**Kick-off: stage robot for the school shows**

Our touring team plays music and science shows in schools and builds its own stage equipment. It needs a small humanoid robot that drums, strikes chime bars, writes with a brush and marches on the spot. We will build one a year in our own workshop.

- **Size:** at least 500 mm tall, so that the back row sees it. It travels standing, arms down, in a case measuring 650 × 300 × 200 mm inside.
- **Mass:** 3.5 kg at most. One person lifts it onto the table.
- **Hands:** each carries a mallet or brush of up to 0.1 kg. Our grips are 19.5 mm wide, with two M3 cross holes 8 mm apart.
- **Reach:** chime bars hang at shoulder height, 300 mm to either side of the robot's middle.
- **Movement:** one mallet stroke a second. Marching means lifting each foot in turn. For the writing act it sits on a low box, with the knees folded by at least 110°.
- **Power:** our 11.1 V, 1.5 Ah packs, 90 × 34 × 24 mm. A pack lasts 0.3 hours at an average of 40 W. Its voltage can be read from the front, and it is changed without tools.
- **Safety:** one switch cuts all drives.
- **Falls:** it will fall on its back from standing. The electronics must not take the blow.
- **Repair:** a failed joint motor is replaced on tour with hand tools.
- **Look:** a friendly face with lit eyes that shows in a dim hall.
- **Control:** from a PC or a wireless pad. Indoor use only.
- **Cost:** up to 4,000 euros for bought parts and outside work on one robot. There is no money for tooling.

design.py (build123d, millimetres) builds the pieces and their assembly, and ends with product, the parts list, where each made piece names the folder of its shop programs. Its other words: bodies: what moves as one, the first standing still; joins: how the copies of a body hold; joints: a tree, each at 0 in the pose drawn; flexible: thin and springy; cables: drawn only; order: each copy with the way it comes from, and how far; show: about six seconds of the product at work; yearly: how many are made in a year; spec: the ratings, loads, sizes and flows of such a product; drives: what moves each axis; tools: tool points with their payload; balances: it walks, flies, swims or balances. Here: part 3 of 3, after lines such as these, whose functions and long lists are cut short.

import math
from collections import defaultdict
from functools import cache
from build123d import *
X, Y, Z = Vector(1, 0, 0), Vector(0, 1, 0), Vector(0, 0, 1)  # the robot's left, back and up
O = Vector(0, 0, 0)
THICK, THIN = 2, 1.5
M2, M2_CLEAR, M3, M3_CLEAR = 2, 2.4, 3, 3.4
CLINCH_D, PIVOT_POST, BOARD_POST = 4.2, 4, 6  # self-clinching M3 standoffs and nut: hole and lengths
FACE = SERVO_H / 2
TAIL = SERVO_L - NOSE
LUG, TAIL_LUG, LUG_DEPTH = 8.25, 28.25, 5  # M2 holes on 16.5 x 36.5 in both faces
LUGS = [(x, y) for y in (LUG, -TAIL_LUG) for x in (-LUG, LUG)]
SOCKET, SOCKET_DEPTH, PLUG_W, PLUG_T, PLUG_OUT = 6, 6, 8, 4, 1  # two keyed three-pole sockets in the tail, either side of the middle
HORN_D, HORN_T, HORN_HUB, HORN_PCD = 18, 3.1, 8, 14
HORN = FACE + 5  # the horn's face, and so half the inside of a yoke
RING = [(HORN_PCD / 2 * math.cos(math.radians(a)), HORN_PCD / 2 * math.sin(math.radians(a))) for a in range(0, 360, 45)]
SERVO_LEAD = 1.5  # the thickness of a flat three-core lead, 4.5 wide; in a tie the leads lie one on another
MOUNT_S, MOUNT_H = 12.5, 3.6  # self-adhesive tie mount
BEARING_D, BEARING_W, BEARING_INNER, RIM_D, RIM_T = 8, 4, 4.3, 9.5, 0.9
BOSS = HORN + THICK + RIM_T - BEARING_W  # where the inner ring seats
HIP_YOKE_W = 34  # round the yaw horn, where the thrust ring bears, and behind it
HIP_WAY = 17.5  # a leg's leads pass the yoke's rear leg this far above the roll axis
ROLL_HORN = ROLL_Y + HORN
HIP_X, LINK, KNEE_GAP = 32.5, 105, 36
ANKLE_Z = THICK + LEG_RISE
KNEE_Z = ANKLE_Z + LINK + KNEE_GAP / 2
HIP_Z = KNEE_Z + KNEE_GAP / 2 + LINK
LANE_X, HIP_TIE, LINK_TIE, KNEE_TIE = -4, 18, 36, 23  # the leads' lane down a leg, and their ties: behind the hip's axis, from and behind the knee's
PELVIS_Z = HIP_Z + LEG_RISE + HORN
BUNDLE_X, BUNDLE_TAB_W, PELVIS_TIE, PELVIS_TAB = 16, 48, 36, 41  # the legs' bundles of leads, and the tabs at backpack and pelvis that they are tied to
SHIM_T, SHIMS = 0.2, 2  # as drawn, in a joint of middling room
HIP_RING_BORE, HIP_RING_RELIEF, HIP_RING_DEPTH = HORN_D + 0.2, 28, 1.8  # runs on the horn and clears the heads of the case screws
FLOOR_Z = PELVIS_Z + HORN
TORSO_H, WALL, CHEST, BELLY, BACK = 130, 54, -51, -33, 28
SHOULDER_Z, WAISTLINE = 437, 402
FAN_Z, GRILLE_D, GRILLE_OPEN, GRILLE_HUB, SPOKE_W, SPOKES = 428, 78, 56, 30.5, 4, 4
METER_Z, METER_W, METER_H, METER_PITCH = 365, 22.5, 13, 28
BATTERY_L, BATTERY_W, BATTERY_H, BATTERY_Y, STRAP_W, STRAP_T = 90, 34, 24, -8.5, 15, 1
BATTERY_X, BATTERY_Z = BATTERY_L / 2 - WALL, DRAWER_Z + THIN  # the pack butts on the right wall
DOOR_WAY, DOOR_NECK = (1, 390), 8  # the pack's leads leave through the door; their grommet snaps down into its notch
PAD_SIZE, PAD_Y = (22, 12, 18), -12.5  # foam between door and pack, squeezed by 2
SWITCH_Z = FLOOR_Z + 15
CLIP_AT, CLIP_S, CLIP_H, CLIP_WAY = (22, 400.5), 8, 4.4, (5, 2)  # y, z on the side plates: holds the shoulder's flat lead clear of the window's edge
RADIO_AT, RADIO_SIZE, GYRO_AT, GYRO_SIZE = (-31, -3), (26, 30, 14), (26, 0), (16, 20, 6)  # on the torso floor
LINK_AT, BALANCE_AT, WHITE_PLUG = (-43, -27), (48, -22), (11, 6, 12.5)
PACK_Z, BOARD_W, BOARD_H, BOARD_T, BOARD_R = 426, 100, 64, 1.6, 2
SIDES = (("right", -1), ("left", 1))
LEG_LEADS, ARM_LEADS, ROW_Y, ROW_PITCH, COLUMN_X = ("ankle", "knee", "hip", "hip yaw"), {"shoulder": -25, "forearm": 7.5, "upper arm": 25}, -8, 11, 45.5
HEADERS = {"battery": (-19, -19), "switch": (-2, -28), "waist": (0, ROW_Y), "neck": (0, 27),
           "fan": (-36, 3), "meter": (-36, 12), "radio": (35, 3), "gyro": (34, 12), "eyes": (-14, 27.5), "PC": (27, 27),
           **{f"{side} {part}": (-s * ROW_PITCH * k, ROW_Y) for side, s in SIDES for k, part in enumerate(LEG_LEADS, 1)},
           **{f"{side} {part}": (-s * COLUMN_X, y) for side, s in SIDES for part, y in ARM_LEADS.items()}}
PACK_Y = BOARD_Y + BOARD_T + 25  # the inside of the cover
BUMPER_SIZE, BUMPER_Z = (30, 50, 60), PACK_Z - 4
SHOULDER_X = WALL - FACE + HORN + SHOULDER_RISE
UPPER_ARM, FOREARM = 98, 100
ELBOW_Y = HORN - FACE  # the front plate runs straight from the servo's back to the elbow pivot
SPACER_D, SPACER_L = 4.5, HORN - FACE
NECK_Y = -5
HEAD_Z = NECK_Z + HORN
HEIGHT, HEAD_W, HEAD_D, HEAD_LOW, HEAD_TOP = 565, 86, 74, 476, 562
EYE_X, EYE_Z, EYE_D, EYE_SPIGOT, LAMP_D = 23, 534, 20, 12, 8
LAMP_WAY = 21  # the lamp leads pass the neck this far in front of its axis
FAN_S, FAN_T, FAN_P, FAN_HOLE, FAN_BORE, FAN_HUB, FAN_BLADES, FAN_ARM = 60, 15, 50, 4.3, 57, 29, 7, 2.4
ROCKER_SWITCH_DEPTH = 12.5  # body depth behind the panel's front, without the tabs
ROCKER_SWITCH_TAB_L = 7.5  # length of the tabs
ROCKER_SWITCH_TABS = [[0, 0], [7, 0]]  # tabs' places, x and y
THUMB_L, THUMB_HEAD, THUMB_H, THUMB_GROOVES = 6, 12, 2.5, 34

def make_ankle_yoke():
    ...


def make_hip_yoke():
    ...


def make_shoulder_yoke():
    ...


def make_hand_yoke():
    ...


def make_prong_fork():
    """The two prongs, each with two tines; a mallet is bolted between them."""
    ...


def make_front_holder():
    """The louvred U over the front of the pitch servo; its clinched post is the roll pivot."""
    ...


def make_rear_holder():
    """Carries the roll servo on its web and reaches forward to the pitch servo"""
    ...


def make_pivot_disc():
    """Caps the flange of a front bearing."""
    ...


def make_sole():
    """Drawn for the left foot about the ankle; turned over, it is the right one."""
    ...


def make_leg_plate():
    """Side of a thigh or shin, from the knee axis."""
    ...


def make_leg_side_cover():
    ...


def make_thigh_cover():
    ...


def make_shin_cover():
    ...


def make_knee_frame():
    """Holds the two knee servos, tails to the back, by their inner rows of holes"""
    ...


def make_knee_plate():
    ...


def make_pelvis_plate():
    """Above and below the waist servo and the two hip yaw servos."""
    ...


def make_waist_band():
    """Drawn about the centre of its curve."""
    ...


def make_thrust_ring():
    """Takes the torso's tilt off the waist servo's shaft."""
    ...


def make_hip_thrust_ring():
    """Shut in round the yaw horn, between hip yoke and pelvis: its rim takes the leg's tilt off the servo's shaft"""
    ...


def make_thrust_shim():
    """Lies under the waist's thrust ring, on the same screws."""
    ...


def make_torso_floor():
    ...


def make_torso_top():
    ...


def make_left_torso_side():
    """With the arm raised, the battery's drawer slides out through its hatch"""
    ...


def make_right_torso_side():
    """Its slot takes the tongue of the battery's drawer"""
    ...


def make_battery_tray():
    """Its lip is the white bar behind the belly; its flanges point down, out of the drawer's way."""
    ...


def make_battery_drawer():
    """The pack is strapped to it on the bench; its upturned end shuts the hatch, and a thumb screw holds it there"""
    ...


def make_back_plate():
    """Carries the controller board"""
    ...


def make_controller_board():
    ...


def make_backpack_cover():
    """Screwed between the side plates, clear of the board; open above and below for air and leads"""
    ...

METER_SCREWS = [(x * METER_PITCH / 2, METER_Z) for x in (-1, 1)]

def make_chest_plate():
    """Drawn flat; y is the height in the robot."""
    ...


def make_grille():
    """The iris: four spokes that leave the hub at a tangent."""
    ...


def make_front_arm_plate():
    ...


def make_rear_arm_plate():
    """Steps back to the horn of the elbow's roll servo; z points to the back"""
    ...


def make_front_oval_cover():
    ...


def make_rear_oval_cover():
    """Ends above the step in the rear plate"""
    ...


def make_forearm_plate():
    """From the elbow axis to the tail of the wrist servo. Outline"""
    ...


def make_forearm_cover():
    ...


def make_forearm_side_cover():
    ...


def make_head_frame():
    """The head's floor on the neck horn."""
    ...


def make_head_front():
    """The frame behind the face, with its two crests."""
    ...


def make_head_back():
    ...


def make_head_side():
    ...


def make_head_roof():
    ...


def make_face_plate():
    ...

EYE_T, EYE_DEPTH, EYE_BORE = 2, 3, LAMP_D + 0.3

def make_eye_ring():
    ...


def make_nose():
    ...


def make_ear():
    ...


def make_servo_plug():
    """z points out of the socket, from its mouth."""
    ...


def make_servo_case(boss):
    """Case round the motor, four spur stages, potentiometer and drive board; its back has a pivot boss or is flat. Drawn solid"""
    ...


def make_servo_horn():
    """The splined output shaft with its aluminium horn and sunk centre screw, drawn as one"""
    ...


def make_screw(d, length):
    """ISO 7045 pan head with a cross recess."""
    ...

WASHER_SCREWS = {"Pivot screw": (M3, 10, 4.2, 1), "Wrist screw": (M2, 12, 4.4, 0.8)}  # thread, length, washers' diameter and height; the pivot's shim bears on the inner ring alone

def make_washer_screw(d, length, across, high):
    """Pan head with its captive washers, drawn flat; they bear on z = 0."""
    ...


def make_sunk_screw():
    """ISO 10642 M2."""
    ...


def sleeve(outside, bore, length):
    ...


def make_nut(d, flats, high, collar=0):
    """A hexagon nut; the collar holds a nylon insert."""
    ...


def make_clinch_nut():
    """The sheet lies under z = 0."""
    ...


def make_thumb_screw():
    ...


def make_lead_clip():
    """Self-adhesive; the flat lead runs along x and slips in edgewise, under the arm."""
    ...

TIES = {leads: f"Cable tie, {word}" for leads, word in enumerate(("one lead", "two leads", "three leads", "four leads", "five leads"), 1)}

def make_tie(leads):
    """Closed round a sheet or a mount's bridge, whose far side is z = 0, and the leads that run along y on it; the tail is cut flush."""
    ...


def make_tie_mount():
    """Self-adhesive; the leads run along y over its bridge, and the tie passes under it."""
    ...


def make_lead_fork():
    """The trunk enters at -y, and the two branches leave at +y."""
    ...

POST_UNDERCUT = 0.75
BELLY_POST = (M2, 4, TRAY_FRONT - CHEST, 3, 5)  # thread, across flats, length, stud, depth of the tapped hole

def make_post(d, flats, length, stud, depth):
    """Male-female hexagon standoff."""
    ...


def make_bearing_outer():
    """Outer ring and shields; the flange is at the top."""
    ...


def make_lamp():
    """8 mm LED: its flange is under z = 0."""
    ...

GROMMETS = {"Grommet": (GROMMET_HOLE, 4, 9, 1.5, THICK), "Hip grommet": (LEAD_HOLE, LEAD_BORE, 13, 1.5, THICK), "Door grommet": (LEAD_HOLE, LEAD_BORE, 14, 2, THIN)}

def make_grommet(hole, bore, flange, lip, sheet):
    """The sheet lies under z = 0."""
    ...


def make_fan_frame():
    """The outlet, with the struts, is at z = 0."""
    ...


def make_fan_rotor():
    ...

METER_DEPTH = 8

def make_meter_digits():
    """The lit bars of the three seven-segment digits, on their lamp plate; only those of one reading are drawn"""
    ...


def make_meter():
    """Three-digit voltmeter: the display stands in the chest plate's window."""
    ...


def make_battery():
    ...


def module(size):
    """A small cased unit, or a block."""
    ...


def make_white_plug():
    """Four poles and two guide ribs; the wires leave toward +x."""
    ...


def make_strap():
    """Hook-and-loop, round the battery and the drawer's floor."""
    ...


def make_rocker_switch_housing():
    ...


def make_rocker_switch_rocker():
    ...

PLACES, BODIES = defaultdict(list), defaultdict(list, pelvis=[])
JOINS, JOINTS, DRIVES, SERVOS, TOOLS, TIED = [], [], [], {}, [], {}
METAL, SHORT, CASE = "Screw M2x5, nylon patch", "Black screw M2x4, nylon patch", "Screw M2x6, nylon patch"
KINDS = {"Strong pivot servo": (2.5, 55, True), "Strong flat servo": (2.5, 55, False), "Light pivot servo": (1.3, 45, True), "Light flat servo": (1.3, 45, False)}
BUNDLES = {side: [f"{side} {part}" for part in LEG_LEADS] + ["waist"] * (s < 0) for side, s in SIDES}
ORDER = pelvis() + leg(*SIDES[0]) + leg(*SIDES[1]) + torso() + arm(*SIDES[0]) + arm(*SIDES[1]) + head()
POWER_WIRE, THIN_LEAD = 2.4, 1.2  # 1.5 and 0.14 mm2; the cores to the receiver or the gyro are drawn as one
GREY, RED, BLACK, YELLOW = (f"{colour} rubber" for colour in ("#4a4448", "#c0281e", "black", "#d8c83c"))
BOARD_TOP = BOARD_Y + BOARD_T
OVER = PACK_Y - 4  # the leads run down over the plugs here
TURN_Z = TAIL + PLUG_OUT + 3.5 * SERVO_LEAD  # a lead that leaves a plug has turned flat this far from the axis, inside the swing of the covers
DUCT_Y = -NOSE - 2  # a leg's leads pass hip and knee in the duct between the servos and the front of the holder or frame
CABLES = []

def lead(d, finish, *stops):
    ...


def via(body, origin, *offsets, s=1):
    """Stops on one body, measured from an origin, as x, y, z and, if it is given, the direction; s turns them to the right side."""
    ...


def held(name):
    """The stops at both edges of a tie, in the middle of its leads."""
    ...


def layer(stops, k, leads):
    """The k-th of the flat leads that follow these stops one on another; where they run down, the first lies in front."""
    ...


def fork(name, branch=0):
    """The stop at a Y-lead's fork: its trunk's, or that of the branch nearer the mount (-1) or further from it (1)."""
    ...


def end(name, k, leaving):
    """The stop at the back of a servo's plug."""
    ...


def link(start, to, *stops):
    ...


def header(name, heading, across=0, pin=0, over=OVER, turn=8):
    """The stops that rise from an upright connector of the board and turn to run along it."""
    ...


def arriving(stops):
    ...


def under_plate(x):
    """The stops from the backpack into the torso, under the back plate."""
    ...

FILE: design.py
def leg_leads(side, s):
    """A Y-lead each to hip, knee and ankle, and a single lead to the hip yaw: no servo's plug feeds a second servo. They are tied at backpack, pelvis, hip, thigh and shin,
    so that each loose bight serves one joint or pair of joints, and no pull reaches a plug. A trunk is threaded upward bare; its contacts snap into their housing last."""
    hip, knee, ankle = (Vector(s * HIP_X, 0, z) for z in (HIP_Z, KNEE_Z, ANKLE_Z))
    upper, lower, bundle = knee + Z * KNEE_GAP / 2, knee - Z * KNEE_GAP / 2, Vector(s * BUNDLE_X, 0, PELVIS_Z)
    name = lambda part: f"{side} {part}"

    def to_pelvis(plug):
        """From the board, in a bight behind the sweep of the torso's floor, to the underside of the upper pelvis plate."""
        bight = via("torso", bundle, (0, 56, 57), (0, 67, 44)) + via("pelvis", bundle, (0, 78, 24, -Z), (0, 63, 7))
        across = (s * BUNDLE_X + HEADERS[plug][0]) / 8
        return header(plug, -Z, across, over=PACK_Y - 2, turn=5.5) + layer(held(name("backpack")) + bight + held(name("upper pelvis")), BUNDLES[side].index(plug), len(BUNDLES[side]))

    def to_hip(part):
        """On round to the lower plate, and in a bight behind the sweep of the hip yoke to its grommet."""
        bight = via("pelvis", bundle, (0, 58, -7), (5, 74, -14), s=s) + via(name("hip yoke"), hip, (-4, 67, 16), (0, ROLL_HORN + 4, HIP_WAY, -Y), (0, ROLL_HORN - 2, HIP_WAY, -Y), s=s)
        return to_pelvis(name(part)) + layer(via("pelvis", bundle, (0, 22, 0, -Z)) + held(name("lower pelvis")) + bight + held(name("hip")), LEG_LEADS.index(part), 3)

    def hip_duct(x):
        return via(name("hip"), hip, (0.7 * x, -3, 16.5, -Y), (x, DUCT_Y, 7, -Z), (x, DUCT_Y, 1 - TAIL, -Z))

    def to_thigh(part):
        """Down the hip's duct, and in a loop between the thigh's plates to the tie behind its cover."""
        loop = via(name("hip"), hip, (LANE_X, -4, -41, Y)) + via(name("thigh"), upper, (LANE_X, 3, 64, Y), (LANE_X, 12, 55, -Z), (LANE_X, 3, 46, -Y), (LANE_X, -12, 46, -Y))
        return to_hip(part) + layer(hip_duct(LANE_X) + loop + held(name("thigh")), LEG_LEADS.index(part), 2)

    def knee_bight(body, axis, up):
        """From the knee's duct to the tie in the thigh (up 1) or shin (-1); it is drawn straight as the knee bends."""
        return (via(name("knee"), axis, (LANE_X, DUCT_Y, up * 8, Z * up), (LANE_X, -6.5, up * 14, Y), (LANE_X, -4.5, up * 14, Y), (LANE_X, 2, up * 20.5, Z * up))
                + via(body, axis, (LANE_X, -4.5, up * 27, -Y), (LANE_X, -12, up * 27, -Y)))

    def branches(unit, centre, tail):
        """From the fork on a crossed joint's tail to its two plugs."""
        lead(SERVO_LEAD, GREY, fork(unit, -1), *via(unit, centre, (0, 12, tail * 36, -X), (-SOCKET, 6, tail * (TURN_Z + 0.5), -Y)), end(unit + " pitch", 0, False))
        lead(SERVO_LEAD, GREY, fork(unit, 1), *via(unit, centre, (3.5, 14, tail * (TURN_Z + 1), (-0.6, 1, 0))), end(unit + " roll", 1, False))

    for plug, x in ((name("hip yaw"), HIP_X - BUNDLE_X), ("waist", -BUNDLE_X)):
        if plug in BUNDLES[side]:
            k = BUNDLES[side].index(plug) - 3
            lead(SERVO_LEAD, GREY, *to_pelvis(plug), *via("pelvis", bundle, (0, 28 + 1.5 * k, 2.5, -Z), (0, 35, -4.5 + 1.5 * k, Y), (x / 2, 44, -4, X * x), s=s), end(plug, k, False))

    lead(SERVO_LEAD, GREY, *to_hip("hip"), *hip_duct(SOCKET), fork(name("hip")))
    branches(name("hip"), hip, -1)

    into_knee = arriving(knee_bight(name("thigh"), upper, 1))
    if s < 0:  # it loops round the end of the outer plate, and enters the knee from the side
        run = via(name("thigh"), upper, (-9, -19, 22), (-16, -24, 10)) + via(name("knee"), knee, (-28, -22, 12), (-30, -11, 2), (-20, 1, -1), (-5, 7, -2))
    else:
        run = layer(into_knee, 1, 2) + via(name("knee"), knee, (LANE_X, DUCT_Y + SERVO_LEAD / 2, 8, -Z), (LANE_X / 2, -2, -2))
    lead(SERVO_LEAD, GREY, *to_thigh("knee"), *run, fork(name("knee")))
    for joint, k, up in (("upper knee", 0, 1), ("lower knee", 1, -1)):
        lead(SERVO_LEAD, GREY, fork(name("knee"), up), *via(name("knee"), knee, (-up * SOCKET / 2, 40, up * 9 - 1, Z * up - X * up / 3)), end(name(joint), k, False))

    # The ankle's loop hangs out of the shin cover's window and returns over the holder's notch; it is kept between the side plates, out of their sweep
    loop = via(name("shin"), ankle, (-5, -22, 52), (-10, -30, 39)) + via(name("ankle"), ankle, (-7, -32, 26), (3, -27, 23.5), (SOCKET, -21, 30.5), (SOCKET, -13, TAIL + MOUNT_H + SERVO_LEAD, Y))
    lead(SERVO_LEAD, GREY, *to_thigh("ankle"), *layer(into_knee, 0, 2), *knee_bight(name("shin"), lower, -1), *held(name("shin")), *loop, fork(name("ankle")))
    branches(name("ankle"), ankle, 1)


def arm_leads(side, s):
    """One lead to the shoulder pitch, one to the rolls of shoulder and elbow, and one that loops over the shoulder to elbow pitch and wrist."""
    top = Vector(s * SHOULDER_X, 0, SHOULDER_Z)
    elbow = top + Y * ELBOW_Y - Z * UPPER_ARM
    name = lambda part: f"{side} {part}"
    behind_elbow = held(name("upper arm")) + via(name("upper arm"), elbow, (2, 44, 29), (8, 57, 8), s=s) + via(name("elbow"), elbow, (7, 55, -24), (3, 40, -38.5, -Y), s=s)
    lead(SERVO_LEAD, GREY, *header(name("shoulder"), -Z, over=OVER - 4), *via("torso", O, (44, 42, 386), (40, 26, 390), (34, 7, 399, -Y), s=s), end(name("shoulder pitch"), 1, False))
    lead(SERVO_LEAD, GREY, *header(name("upper arm"), -Z, 2 * s), *via("torso", O, (49, OVER, 430), (49, OVER, 394), (48, 43, 384), (45, 26, 390), (44, 10, 398), (51, 2, 400, X), s=s),
         *[("torso", (s * (WALL + THICK + CLIP_H / 2), CLIP_AT[0] + y, CLIP_AT[1]), Y) for y in (-CLIP_S, CLIP_S / 2)],
         *via(name("shoulder"), top, (-24, 39, -20), (-10, 35, 0), s=s), *via(name("upper arm"), top, (1, 32, -12), (-12, 26, -31), (-17, 13, -41), (-9, 6, -44), s=s), end(name("shoulder roll"), 0, False))
    link((name("shoulder roll"), 1), (name("elbow roll"), 0), *via(name("upper arm"), top, (9, -2, -43), (19, 11, -53), (14, 21, -62), (3, 25, -68), s=s), *layer(behind_elbow, 0, 2))
    lead(SERVO_LEAD, GREY, *header(name("forearm"), Z, -2 * s, over=PACK_Y - 1), *held(name("shoulder")), *via("torso", O, (50, 53, 468), s=s), *via(name("shoulder"), top, (-10, 36, 28), (17, 40, 13), s=s),
         *via(name("upper arm"), top, (17, 62, -14), (8, 30, -45), (1, 23, -62), s=s), *layer(behind_elbow, 1, 2),
         *via(name("elbow"), elbow, (SOCKET, 28, -36), (SOCKET, 18, -34), (SOCKET, 6, -TURN_Z, -Y), s=s), end(name("elbow pitch"), 0, False))
    link((name("elbow pitch"), 1), (name("wrist"), 0), (name("elbow"), elbow + Vector(-s * SOCKET, 6, -TURN_Z - 0.5), Y),
         *via(name("forearm"), elbow, (-10, 24, -46), (-10, 38, -54), (0, 45, -57), (9, 35, -59), (6, 10, -59.5), s=s))


def torso_leads():
    here = lambda *points: via("torso", O, *points)
    lead(SERVO_LEAD, GREY, *header("neck", Z), ("torso", (0, OVER - 8, 469), -Y), *here((0, 37, 465)), end("neck", 0, False))
    tip, above, door = BATTERY_X + BATTERY_L / 2, BATTERY_Z + BATTERY_H + 3.5, WALL + THICK
    for k, colour in ((-1, RED), (1, BLACK)):  # battery: its leads leave through the door, and go back outside the wall to the plug under the backpack
        x, z, high = -HEADERS["battery"][0] + k * 2.5, PACK_Z + HEADERS["battery"][1], DOOR_WAY[1] + k * POWER_WIRE / 2
        lead(POWER_WIRE, colour, *here((tip, DOOR_WAY[0] - 3, BATTERY_Z + 14 + 2 * k, X), (door + THIN / 2, DOOR_WAY[0] - 0.5, high, (3, 1, 0)), (door + 7, 13, high + 1, Y), (door + 6, 28, high - 1), (door - 4, 37, high - 9),
                                       (x + 14, BOARD_TOP + 2.6, z - 32 + k * 2.5, -X), (x, BOARD_TOP + 2.6, z - 18, Z), (x, BOARD_TOP + 2.6, z, Z)))
    for k, (tab, _), colour in zip((1, -1), ROCKER_SWITCH_TABS, (RED, BLACK)):  # main switch
        lead(THIN_LEAD, colour, ("torso", (-tab, BACK - ROCKER_SWITCH_DEPTH - ROCKER_SWITCH_TAB_L, SWITCH_Z), -Y),
             *here((-12 + k, -2 - 2 * k, 359 + k), (-21 - k, 8, 361 + k), (-21 - k, 28, 361 + k), (-12, 49, 372 + 2 * k)), *arriving(header("switch", -Z, pin=-k)))
    for k, colour, z in ((1, YELLOW, 9), (-1, RED, 3)):  # two wires each of the battery's balance lead and of the PC link
        lead(THIN_LEAD, colour, *[("torso", (x, BALANCE_AT[1], BATTERY_Z + z), -X) for x in (BALANCE_AT[0] - WHITE_PLUG[0] / 2, tip)])
        lead(THIN_LEAD, colour, *header("PC", -Z, pin=k + 2, over=OVER - 2), *here((k - 24, OVER - 2, 392), (k - 28, 42, 366), (k - 28, 20, 361), (k - 24, -8, 361), (-13, -19, 353 + z / 2), (-21, -27, 343 + z)),
             ("torso", (LINK_AT[0] + WHITE_PLUG[0] / 2, LINK_AT[1], FLOOR_Z + THICK + z), -X))
    for name, (x, y), size, lane in (("radio", RADIO_AT, RADIO_SIZE, -27.5), ("gyro", GYRO_AT, GYRO_SIZE, -5.5)):
        z = FLOOR_Z + THICK + size[2] / 2
        lead(THIN_LEAD, BLACK, *header(name, -Z, 7), *here((lane, OVER, 414), (lane, OVER, 385), (x * 0.8, 42, z + 8)), ("torso", (x, y + size[1] / 2, z), -Y))
    for k, colour in ((1, RED), (-1, BLACK)):
        x = k * 0.7
        lead(THIN_LEAD, colour, *header("fan", -Z, -7, k), *under_plate(29 + x), *here((28 + x, 10, above), (23 + x, -20, above)), ("torso", (20 + x, CHEST + FAN_T, FAN_Z - FAN_S / 2 + 2), -Y))
        lead(THIN_LEAD, colour, *header("meter", -Z, -10, k), *under_plate(26 + x), *here((23 + x, 10, above), (16 + x, -22, above), (12 + x, -34, 392), (9 + x, -44, 381)),
             ("torso", (8 + x, CHEST + METER_DEPTH - 2, METER_Z + METER_H / 2), -Z))
    lamp = lambda s, pin, way_y: ("head", (s * EYE_X + pin * 1.27, NECK_Y - HEAD_D / 2 + EYE_DEPTH - THICK + 6, EYE_Z), Y * way_y)
    for _, s in SIDES:  # the eyes, in series
        x, y = s * 0.7, NECK_Y - LAMP_WAY
        lead(THIN_LEAD, RED if s > 0 else BLACK, *header("eyes", Z, pin=s), ("torso", (13 + x, OVER - 8, 469), -Y), *here((14 + x, 28, 464), (17 + x, 0, 456), (12 + x, -18, 440), (x, y, 452)),
             ("head", (x, y, HEAD_Z + THICK), Z), *via("head", O, (s * 8, y + 4, 505), (s * 20, y + 4, 527)), lamp(s, s, -1))
    lead(THIN_LEAD, BLACK, lamp(-1, 1, 1), ("head", (0, NECK_Y - 14, EYE_Z), X), lamp(1, -1, -1))


torso_leads()
for side, s in SIDES:
    leg_leads(side, s)
    arm_leads(side, s)


def both(**angles):
    """The same angles on the right and the left."""
    return {f"{side} {joint.replace('_', ' ')}": angle for side, _ in SIDES for joint, angle in angles.items()}


# Degrees: lean over the standing foot and back from the mallets; the pelvis's tilt with a foot up, and the give of a loaded hip; the lifted leg's bend and turn
LEAN, LEAN_BACK, TILT, GIVE, LIFT, TOE_OUT = 8, 2, 4, 1, 30, 8


def stance(standing=None, lifted=False):
    """Upright on both feet, or with the weight over the standing one and that arm out as a counterweight. Only from there is the other knee raised."""
    pose = both(hip_yaw=0, hip_roll=0, hip_pitch=-LEAN_BACK, upper_knee=0, lower_knee=0, ankle_pitch=-LEAN_BACK, ankle_roll=0, shoulder_roll=12, elbow_roll=0)
    if standing:
        free = "left" if standing == "right" else "right"
        pose.update({f"{standing} hip roll": GIVE - LEAN, f"{standing} ankle roll": -LEAN, f"{standing} shoulder roll": 35, f"{free} hip roll": LEAN, f"{free} ankle roll": LEAN})
        if lifted:
            pose.update({f"{standing} hip roll": TILT - LEAN, f"{free} hip roll": LEAN - TILT, f"{free} hip yaw": TOE_OUT})
            pose.update({f"{free} {joint}": pose[f"{free} {joint}"] + LIFT for joint in ("hip pitch", "upper knee", "lower knee", "ankle pitch")})
    return pose


def beat(down, up, waist=0, swing=20):
    """One mallet strikes while the other is lifted by the swing of its shoulder, and the head follows it."""
    return {f"{down} shoulder pitch": 12, f"{down} elbow pitch": 55, f"{down} wrist": -20, f"{up} shoulder pitch": swing, f"{up} elbow pitch": 75, f"{up} wrist": 45, "waist": waist, "neck": waist}

MOVES = [
    (1.0, {**both(shoulder_roll=90, elbow_roll=30), "neck": 40}),
    (0.8, {**stance(), **beat("left", "right", 15, 45)}),
    (0.6, beat("right", "left", -15, 45)),
    (1.0, {**stance("right"), **beat("left", "right")}),
    (0.7, {**stance("right", lifted=True), **beat("right", "left")}),
    (0.7, {**stance("right"), **beat("left", "right")}),
    (1.3, {**stance("left"), **beat("right", "left")}),
    (0.7, {**stance("left", lifted=True), **beat("left", "right")}),
    (0.7, {**stance("left"), **beat("right", "left")}),
    (1.0, {**stance(), **both(hip_pitch=0, ankle_pitch=0, shoulder_pitch=0, shoulder_roll=0, elbow_pitch=0, wrist=0)}),
]
SHOW = [{"light": True, "seconds": 0.3}] + [{"move": {**move, "fan": 720 * (i + 1)}, "seconds": seconds} for i, (seconds, move) in enumerate(MOVES)]


def copies(name, piece):
    return [place * piece for place in PLACES[name]]


if __name__ == "__main__":
    assembly = Compound(children=[
        *copies("Sole", make_sole()),  # Sole
        *copies("Ankle yoke", make_ankle_yoke()),  # Ankle yoke
        *copies("Hip yoke", make_hip_yoke()),  # Hip yoke
        *copies("Front holder", make_front_holder()),  # Front holder
        *copies("Rear holder", make_rear_holder()),  # Rear holder
        *copies("Leg plate", make_leg_plate()),  # Leg plate
        *copies("Knee frame", make_knee_frame()),  # Knee frame
        *copies("Knee plate", make_knee_plate()),  # Knee plate
        *copies("Thigh cover", make_thigh_cover()),  # Thigh cover
        *copies("Shin cover", make_shin_cover()),  # Shin cover
        *copies("Leg side cover", make_leg_side_cover()),  # Leg side cover
        *copies("Pivot disc", make_pivot_disc()),  # Pivot disc
        *copies("Pelvis plate", make_pelvis_plate()),  # Pelvis plate
        *copies("Waist band", make_waist_band()),  # Waist band
        *copies("Thrust ring", make_thrust_ring()),  # Thrust ring
        *copies("Hip thrust ring", make_hip_thrust_ring()),  # Hip thrust ring
        *copies("Thrust shim", make_thrust_shim()),  # Thrust shim
        *copies("Hip thrust shim", sleeve(HIP_YOKE_W, HIP_RING_BORE, SHIM_T)),  # Hip thrust shim
        *copies("Torso floor", make_torso_floor()),  # Torso floor
        *copies("Torso top", make_torso_top()),  # Torso top
        *copies("Left torso side", make_left_torso_side()),  # Left torso side
        *copies("Right torso side", make_right_torso_side()),  # Right torso side
        *copies("Battery tray", make_battery_tray()),  # Battery tray
        *copies("Battery drawer", make_battery_drawer()),  # Battery drawer
        *copies("Back plate", make_back_plate()),  # Back plate
        *copies("Controller board", make_controller_board()),  # Controller board
        *copies("Backpack cover", make_backpack_cover()),  # Backpack cover
        *copies("Chest plate", make_chest_plate()),  # Chest plate
        *copies("Grille", make_grille()),  # Grille
        *copies("Shoulder yoke", make_shoulder_yoke()),  # Shoulder yoke
        *copies("Front arm plate", make_front_arm_plate()),  # Front arm plate
        *copies("Rear arm plate", make_rear_arm_plate()),  # Rear arm plate
        *copies("Front oval cover", make_front_oval_cover()),  # Front oval cover
        *copies("Rear oval cover", make_rear_oval_cover()),  # Rear oval cover
        *copies("Forearm plate", make_forearm_plate()),  # Forearm plate
        *copies("Forearm cover", make_forearm_cover()),  # Forearm cover
        *copies("Forearm side cover", make_forearm_side_cover()),  # Forearm side cover
        *copies("Hand yoke", make_hand_yoke()),  # Hand yoke
        *copies("Prong fork", make_prong_fork()),  # Prong fork
        *copies("Head frame", make_head_frame()),  # Head frame
        *copies("Head front", make_head_front()),  # Head front
        *copies("Head back", make_head_back()),  # Head back
        *copies("Head side", make_head_side()),  # Head side
        *copies("Head roof", make_head_roof()),  # Head roof
        *copies("Face plate", make_face_plate()),  # Face plate
        *copies("Eye ring", make_eye_ring()),  # Eye ring
        *copies("Nose", make_nose()),  # Nose
        *copies("Ear", make_ear()),  # Ear
        *copies("Strong pivot servo case", make_servo_case(True)),  # Strong pivot servo case
        *copies("Strong pivot servo horn", make_servo_horn()),  # Strong pivot servo horn
        *copies("Strong flat servo case", make_servo_case(False)),  # Strong flat servo case
        *copies("Strong flat servo horn", make_servo_horn()),  # Strong flat servo horn
        *copies("Light pivot servo case", make_servo_case(True)),  # Light pivot servo case
        *copies("Light pivot servo horn", make_servo_horn()),  # Light pivot servo horn
        *copies("Light flat servo case", make_servo_case(False)),  # Light flat servo case
        *copies("Light flat servo horn", make_servo_horn()),  # Light flat servo horn
        *copies("Servo plug", make_servo_plug()),  # Servo plug
        *copies("Bearing outer ring", make_bearing_outer()),  # Bearing outer ring
        *copies("Bearing inner ring", sleeve(BEARING_INNER, M3, BEARING_W)),  # Bearing inner ring
        *copies("Pivot post", sleeve(CLINCH_D, M3, PIVOT_POST)),  # Pivot post
        *copies("Board post", sleeve(CLINCH_D, M3, BOARD_POST)),  # Board post
        *copies("Belly post", make_post(*BELLY_POST)),  # Belly post
        *copies("Door nut", make_clinch_nut()),  # Door nut
        *copies("Wrist spacer", sleeve(SPACER_D, 2.2, SPACER_L)),  # Wrist spacer
        *copies("Fan frame", make_fan_frame()),  # Fan frame
        *copies("Fan rotor", make_fan_rotor()),  # Fan rotor
        *copies("Voltmeter", make_meter()),  # Voltmeter
        *copies("Voltmeter digits", make_meter_digits()),  # Voltmeter digits
        *copies("Battery", make_battery()),  # Battery
        *copies("Battery strap", make_strap()),  # Battery strap
        *copies("Battery pad", module(PAD_SIZE)),  # Battery pad
        *copies("Backpack pad", module(BUMPER_SIZE)),  # Backpack pad
        *copies("Balance plug", make_white_plug()),  # Balance plug
        *copies("PC link plug", make_white_plug()),  # PC link plug
        *copies("Radio receiver", module(RADIO_SIZE)),  # Radio receiver
        *copies("Gyro", module(GYRO_SIZE)),  # Gyro
        *copies("Main switch housing", make_rocker_switch_housing()),  # Main switch housing
        *copies("Main switch rocker", make_rocker_switch_rocker()),  # Main switch rocker
        *copies("Lead clip", make_lead_clip()),  # Lead clip
        *copies("Lead fork", make_lead_fork()),  # Lead fork
        *copies("Tie mount", make_tie_mount()),  # Tie mount
        *copies(TIES[1], make_tie(1)),  # Cable tie, one lead
        *copies(TIES[2], make_tie(2)),  # Cable tie, two leads
        *copies(TIES[3], make_tie(3)),  # Cable tie, three leads
        *copies(TIES[4], make_tie(4)),  # Cable tie, four leads
        *copies(TIES[5], make_tie(5)),  # Cable tie, five leads
        *copies("Grommet", make_grommet(*GROMMETS["Grommet"])),  # Grommet
        *copies("Hip grommet", make_grommet(*GROMMETS["Hip grommet"])),  # Hip grommet
        *copies("Door grommet", make_grommet(*GROMMETS["Door grommet"])),  # Door grommet
        *copies("Eye lamp", make_lamp()),  # Eye lamp
        *copies("Black screw M2x4, nylon patch", make_screw(M2, 4)),  # Black screw M2x4, nylon patch
        *copies("Screw M2x5, nylon patch", make_screw(M2, 5)),  # Screw M2x5, nylon patch
        *copies("Screw M2x6, nylon patch", make_screw(M2, 6)),  # Screw M2x6, nylon patch
        *copies("Sunk screw M2x8, nylon patch", make_sunk_screw()),  # Sunk screw M2x8, nylon patch
        *copies("Screw M3x6, nylon patch", make_screw(M3, 6)),  # Screw M3x6, nylon patch
        *copies("Screw M3x8", make_screw(M3, 8)),  # Screw M3x8
        *copies("Screw M3x25", make_screw(M3, 25)),  # Screw M3x25
        *copies("Pivot screw", make_washer_screw(*WASHER_SCREWS["Pivot screw"])),  # Pivot screw
        *copies("Wrist screw", make_washer_screw(*WASHER_SCREWS["Wrist screw"])),  # Wrist screw
        *copies("Thumb screw M3x6, nylon patch", make_thumb_screw()),  # Thumb screw M3x6, nylon patch
        *copies("Nut M2", make_nut(M2, 4, 1.6)),  # Nut M2
        *copies("Lock nut M3", make_nut(M3, 5.5, 2.4, 1.6)),  # Lock nut M3
    ])

AL, BAR, POM = "aluminium 5052-H32", "aluminium 6061-T6", "acetal (POM)"
GOLD, BRONZE, ORANGE, GREEN, PURPLE, SILVER = (f"{colour} anodised aluminium" for colour in ("#c9a445", "#9a6420", "#d9861f", "#9cc85a", "#8e44ad", "#d0d2d6"))
PAINT, WHITE, MILKY = "#f2f2ea paint", "#f2f2ea plastic", "#e2dde6 plastic"
MADE = {
    "Sole": (AL, BRONZE),
    "Ankle yoke": (AL, GOLD),
    "Hip yoke": (AL, GOLD),
    "Front holder": (AL, GOLD),
    "Rear holder": (AL, GOLD),
    "Leg plate": (AL, GOLD),
    "Knee frame": (AL, GOLD),
    "Knee plate": (AL, ORANGE),
    "Thigh cover": (AL, PAINT),
    "Shin cover": (AL, PAINT),
    "Leg side cover": (POM, WHITE),
    "Pivot disc": (BAR, SILVER),
    "Pelvis plate": (AL, GOLD),
    "Waist band": ("ABS", WHITE),
    "Thrust ring": (POM, WHITE),
    "Torso floor": (AL, GOLD),
    "Torso top": (AL, GOLD),
    "Left torso side": (AL, GOLD),
    "Right torso side": (AL, GOLD),
    "Battery tray": (AL, PAINT),
    "Back plate": (AL, GOLD),
    "Controller board": ("FR4", "green plastic"),
    "Backpack cover": (AL, GOLD),
    "Chest plate": (POM, WHITE),
    "Grille": (POM, WHITE),
    "Shoulder yoke": (AL, GREEN),
    "Front arm plate": (AL, GOLD),
    "Rear arm plate": (AL, GOLD),
    "Front oval cover": (POM, WHITE),
    "Rear oval cover": (POM, WHITE),
    "Forearm plate": (AL, GOLD),
    "Forearm cover": (AL, PAINT),
    "Forearm side cover": (POM, WHITE),
    "Hand yoke": (AL, PURPLE),
    "Prong fork": (AL, GOLD),
    "Head frame": (AL, GOLD),
    "Head front": ("PC", MILKY),
    "Head back": ("PC", MILKY),
    "Head side": ("PC", MILKY),
    "Head roof": ("PC", MILKY),
    "Face plate": ("PC", MILKY),
    "Eye ring": ("ABS", "#f0521a plastic"),
    "Nose": (POM, WHITE),
    "Ear": (POM, WHITE),
    "Hip thrust ring": (POM, "black plastic"),
    "Battery drawer": (AL, GOLD),
}


def thread(d, start, end, male=False):
    return {"male": male, "d": d, "pitch": {M2: 0.4, M3: 0.5}[d], "from": list(start), "to": list(end)}


def washer_screw(name, washers, grams):
    d, length, _, high = WASHER_SCREWS[name]
    return {"bought": f"pan head screw M{d} x {length} with captive {washers}", "material": "steel", "finish": "zinc steel", "grams": grams,
            "threads": [thread(d, (0, 0, 0), (0, 0, high - length), male=True)]}


def post_piece(d, flats, length, stud, depth, grams):
    return {"bought": f"male-female hexagon standoff M{d} x {length} + {stud}, {flats} across flats, brass", "material": "brass", "finish": "brass", "grams": grams,
            "threads": [thread(d, (0, 0, -POST_UNDERCUT), (0, 0, -stud), male=True), thread(d, (0, 0, length), (0, 0, length - depth))]}


def servo_pieces(kind):
    torque, grams, boss = KINDS[kind]
    name = f"serial bus robot servo 41 x 21 x 29, 11.1 V, {torque} N m, metal gears, ball bearings, potentiometer encoder, {'pivot boss' if boss else 'flat back'}"
    lugs = [thread(M2, (x, y, s * FACE), (x, y, s * (FACE - LUG_DEPTH))) for x, y in LUGS for s in (-1, 1)]
    return {kind + " case": {"bought": name, "material": "PA6-GF30", "finish": "#202126 plastic", "grams": grams - 3, "threads": lugs + [thread(M3, (0, 0, -BOSS), (0, 0, 7 - BOSS))] * boss},
            kind + " horn": {"bought": name, "material": BAR, "finish": "aluminium", "grams": 3, "threads": [thread(M2, (x, y, HORN), (x, y, HORN - HORN_T)) for x, y in RING]}}


BEARING, FAN = "flanged ball bearing F693ZZ 3 x 8 x 4", "axial fan 60 x 60 x 15, brushless motor 12 V 1.6 W, 28 m3/h, with blue LEDs"
METER, SWITCH = "three-digit LED panel voltmeter 4.5 to 30 V", "rectangular rocker switch 21 x 15, cut-out 19.2 x 13, 1-pole, 10 A"

product = {
    "name": "Hobby servo humanoid robot",
    "yearly": 1,
    "pieces": {
        **{name: {"folder": name.lower().replace(" ", "_"), "material": material, "finish": finish} for name, (material, finish) in MADE.items()},
        **{name: piece for kind in KINDS for name, piece in servo_pieces(kind).items()},
        "Servo plug": {"bought": "keyed three-pole crimp plug, 2.5 pitch, 3 A, friction lock, on its flat 0.33 mm2 servo lead", "material": "PA6", "finish": "#2c2c30 plastic", "grams": 0.3},
        "Bearing outer ring": {"bought": BEARING, "material": "bearing steel 100Cr6", "finish": "steel", "grams": 0.7},
        "Bearing inner ring": {"bought": BEARING, "material": "bearing steel 100Cr6", "finish": "steel", "grams": 0.2},
        "Pivot post": {"bought": f"STANDOFF M3x{PIVOT_POST}"},
        "Board post": {"bought": f"STANDOFF M3x{BOARD_POST}"},
        "Belly post": post_piece(*BELLY_POST, 1.8),
        "Door nut": {"bought": "CLINCH M3"},
        "Wrist spacer": {"bought": "aluminium round spacer M2 x 5, plain, outside 4.5", "material": BAR, "finish": "aluminium", "grams": 0.2},
        "Thrust shim": {"bought": "steel shim ring 44 x 29 x 0.2 with two 2.4 holes, laser-cut to order", "material": "steel", "finish": "steel", "grams": 1.3},
        "Hip thrust shim": {"bought": "steel shim ring 34 x 18.2 x 0.2, laser-cut to order", "material": "steel", "finish": "steel", "grams": 1},
        "Fan frame": {"bought": FAN, "material": "PBT-GF30", "finish": "black plastic", "grams": 24},
        "Fan rotor": {"bought": FAN, "material": "PBT-GF30", "finish": "#3a2c78 plastic", "grams": 17},
        "Voltmeter": {"bought": METER, "material": "ABS", "finish": "#232a3c plastic", "grams": 4, "threads": [thread(M2, (x, 0, 0), (x, 0, -LUG_DEPTH)) for x, _ in METER_SCREWS]},
        "Voltmeter digits": {"bought": METER, "material": "PC", "finish": "#bfe6ff plastic", "grams": 0.3},
        "Battery": {"bought": "lithium polymer pack 3S 11.1 V 1.5 Ah 25C, with protection board, thermistor and XT30 plug", "material": "lithium polymer", "finish": "#2a2440 plastic", "grams": 130},
        "Battery strap": {"bought": "hook-and-loop strap 15 x 200, rubber-faced", "material": "fabric", "finish": "black fabric", "grams": 2},
        "Balance plug": {"bought": "JST XH four-pole plug on the battery's balance lead", "material": "PA6", "finish": WHITE, "grams": 0.6},
        "PC link plug": {"bought": "JST XH four-pole plug on a serial lead", "material": "PA6", "finish": WHITE, "grams": 0.6},
        "Battery pad": {"bought": "self-adhesive block of closed-cell foam, 22 x 12 x 18", "material": "foam", "finish": "black foam", "grams": 0.5},
        "Backpack pad": {"bought": "self-adhesive block of closed-cell EVA foam, 100 kg/m3, 30 x 50 x 60", "material": "foam", "finish": "black foam", "grams": 9},
        "Radio receiver": {"bought": "2.4 GHz gamepad receiver, 5 V, serial output, self-adhesive", "material": "ABS", "finish": "#34373d plastic", "grams": 9},
        "Gyro": {"bought": "three-axis gyro and accelerometer module, 3.3 V, I2C, self-adhesive", "material": "ABS", "finish": "black plastic", "grams": 3},
        "Main switch housing": {"bought": SWITCH, "material": "PA6", "finish": "black plastic", "grams": 3},
        "Main switch rocker": {"bought": SWITCH, "material": "PA6", "finish": "red plastic", "grams": 1},
        "Grommet": {"bought": "soft grommet, bore 4, groove 6 across and 2 wide", "material": "rubber", "finish": "black rubber", "grams": 0.25, "flexible": True},
        "Hip grommet": {"bought": "soft grommet, bore 7, groove 10 across and 2 wide", "material": "rubber", "finish": "black rubber", "grams": 0.45, "flexible": True},
        "Door grommet": {"bought": "rubber grommet for a 10 mm hole, 10 x 7, 1.5 mm panel", "material": "rubber", "finish": "black rubber", "grams": 0.68, "flexible": True},
        **{name: {"bought": "cable tie 2.5 x 100, nylon, 80 N", "material": "PA6", "finish": "black plastic", "grams": 0.15, "flexible": True} for name in TIES.values()},
        "Tie mount": {"bought": "self-adhesive nylon mount 12.5 x 12.5 for a tie to 2.5 wide", "material": "PA6", "finish": "black plastic", "grams": 0.2},
        "Lead fork": {"bought": "sleeved splice of a servo Y-lead: 0.5 mm2 trunk with a latching Micro-Fit 3.0 plug, 5 A, and two 0.33 mm2 branches", "material": "PVC", "finish": "black plastic", "grams": 0.3},
        "Lead clip": {"bought": "self-adhesive nylon clip for a flat lead to 5 x 2", "material": "PA6", "finish": "black plastic", "grams": 0.2},
        "Eye lamp": {"bought": "LED 8 mm blue 3.1 V 20 mA", "material": "epoxy", "finish": "#7fc8ff plastic", "grams": 0.7},
        SHORT: {"bought": "ISO7045 M2x4", "finish": "blackened steel"},
        **{f"Screw {size}, nylon patch": {"bought": f"ISO7045 {size}"} for size in ("M2x5", "M2x6", "M3x6")},
        **{f"Screw {size}": {"bought": f"ISO7045 {size}"} for size in ("M3x8", "M3x25")},
        "Sunk screw M2x8, nylon patch": {"bought": "ISO10642 M2x8"},
        "Pivot screw": washer_screw("Pivot screw", "flat shim 4.2 x 1, and nylon patch", 0.9),
        "Wrist screw": washer_screw("Wrist screw", "spring lock washer and plain washer", 0.4),
        "Thumb screw M3x6, nylon patch": {"bought": "knurled thumb screw M3 x 6, low, head 12 x 2.5", "material": "stainless steel 303", "finish": "stainless steel", "grams": 2.4,
                                          "threads": [thread(M3, (0, 0, 0), (0, 0, -THUMB_L), male=True)]},
        "Nut M2": {"bought": "ISO4032 M2"},
        "Lock nut M3": {"bought": "ISO10511 M3"},
    },
    "bodies": BODIES,
    "joins": JOINS,
    # The ranges are limits in the controller, not stops. They can't all be used together: the soles meet when one standing leg yaws alone,
    # a hand meets the torso in elbow roll, and the plates of a crossed joint meet with both its axes far out. The motions avoid this
    "joints": JOINTS,
    "drives": DRIVES,
    "tools": TOOLS,
    "balances": True,
    # Supply rails
    #   BUS  11.1 V (12.6 full), 15 A: battery, XT30 J1, 15 A blade fuse F1, MOSFETs Q3 and Q4.
    #        The rocker on J2 carries only their gate current. It is the stop: opened, or with its lead broken, it cuts every drive.
    #   AUX  11.1 V, 0.5 A: from BUS through the resetting fuse F2, for fan, voltmeter, eyes and the regulators.
    #   5 V, 0.1 A: U3, for the radio receiver.   3.3 V, 0.05 A: U4, for the controller U1, motion memory U2 and the gyro.
    # Each servo holds its own driver and potentiometer, and has no brake. It stalls at 1.8 A (strong) or 1 A (light); on a full pack at 2.04 A or 1.14 A.
    # Sixteen leads (ground, BUS, data) leave the board. Every plug and core bears the full-pack stall of all that it feeds, which stands in brackets:
    # a servo's 3 A plug feeds one strong servo, or two light ones. The fuses are there for a short, at 50 A and more: Littelfuse 451, 125 V, 300 A breaking. Left, right:
    #   Y-leads: latching Micro-Fit 5 A, 0.5 mm2 trunk, 5 A fuse           Single leads: JST XH 3 A, 0.33 mm2, 3 A fuse
    #   J16, J17  F16, F17  hip: roll, pitch (4.1 A)                       J4, J6    F4, F6    hip yaw (2 A)
    #   J18, J19  F18, F19  knee: upper, lower (4.1 A)                     J3, J7    F3, F7    shoulder: pitch (2 A)
    #   J20, J21  F20, F21  ankle: pitch, roll (4.1 A)                     J24, J25  F24, F25  upper arm: shoulder roll, elbow roll (2.3 A)
    #                                                                      J22, J23  F22, F23  forearm: elbow pitch, wrist (2.3 A)
    #                                                                      J5, J13   F5, F13   waist (2 A), neck (1.1 A)
    # Thin leads: J8 fan (switched by Q1), J9 voltmeter, J10 radio receiver, J11 gyro, J12 the two eyes in series (Q2, 330 ohms). J14 takes the PC link.
    # Receiver (JST PH, 3 poles), gyro (PH, 4), PC link (PH, 5) and eyes (XH, 2) each have a plug of their own, so that none is swapped onto a supply.
    "cables": CABLES,
    "order": ORDER,
    "show": SHOW,
    "spec": {"size": [None, None, HEIGHT], "grams": 2700, "volts": 11.1, "watts": 40, "run_hours": 0.3},
}
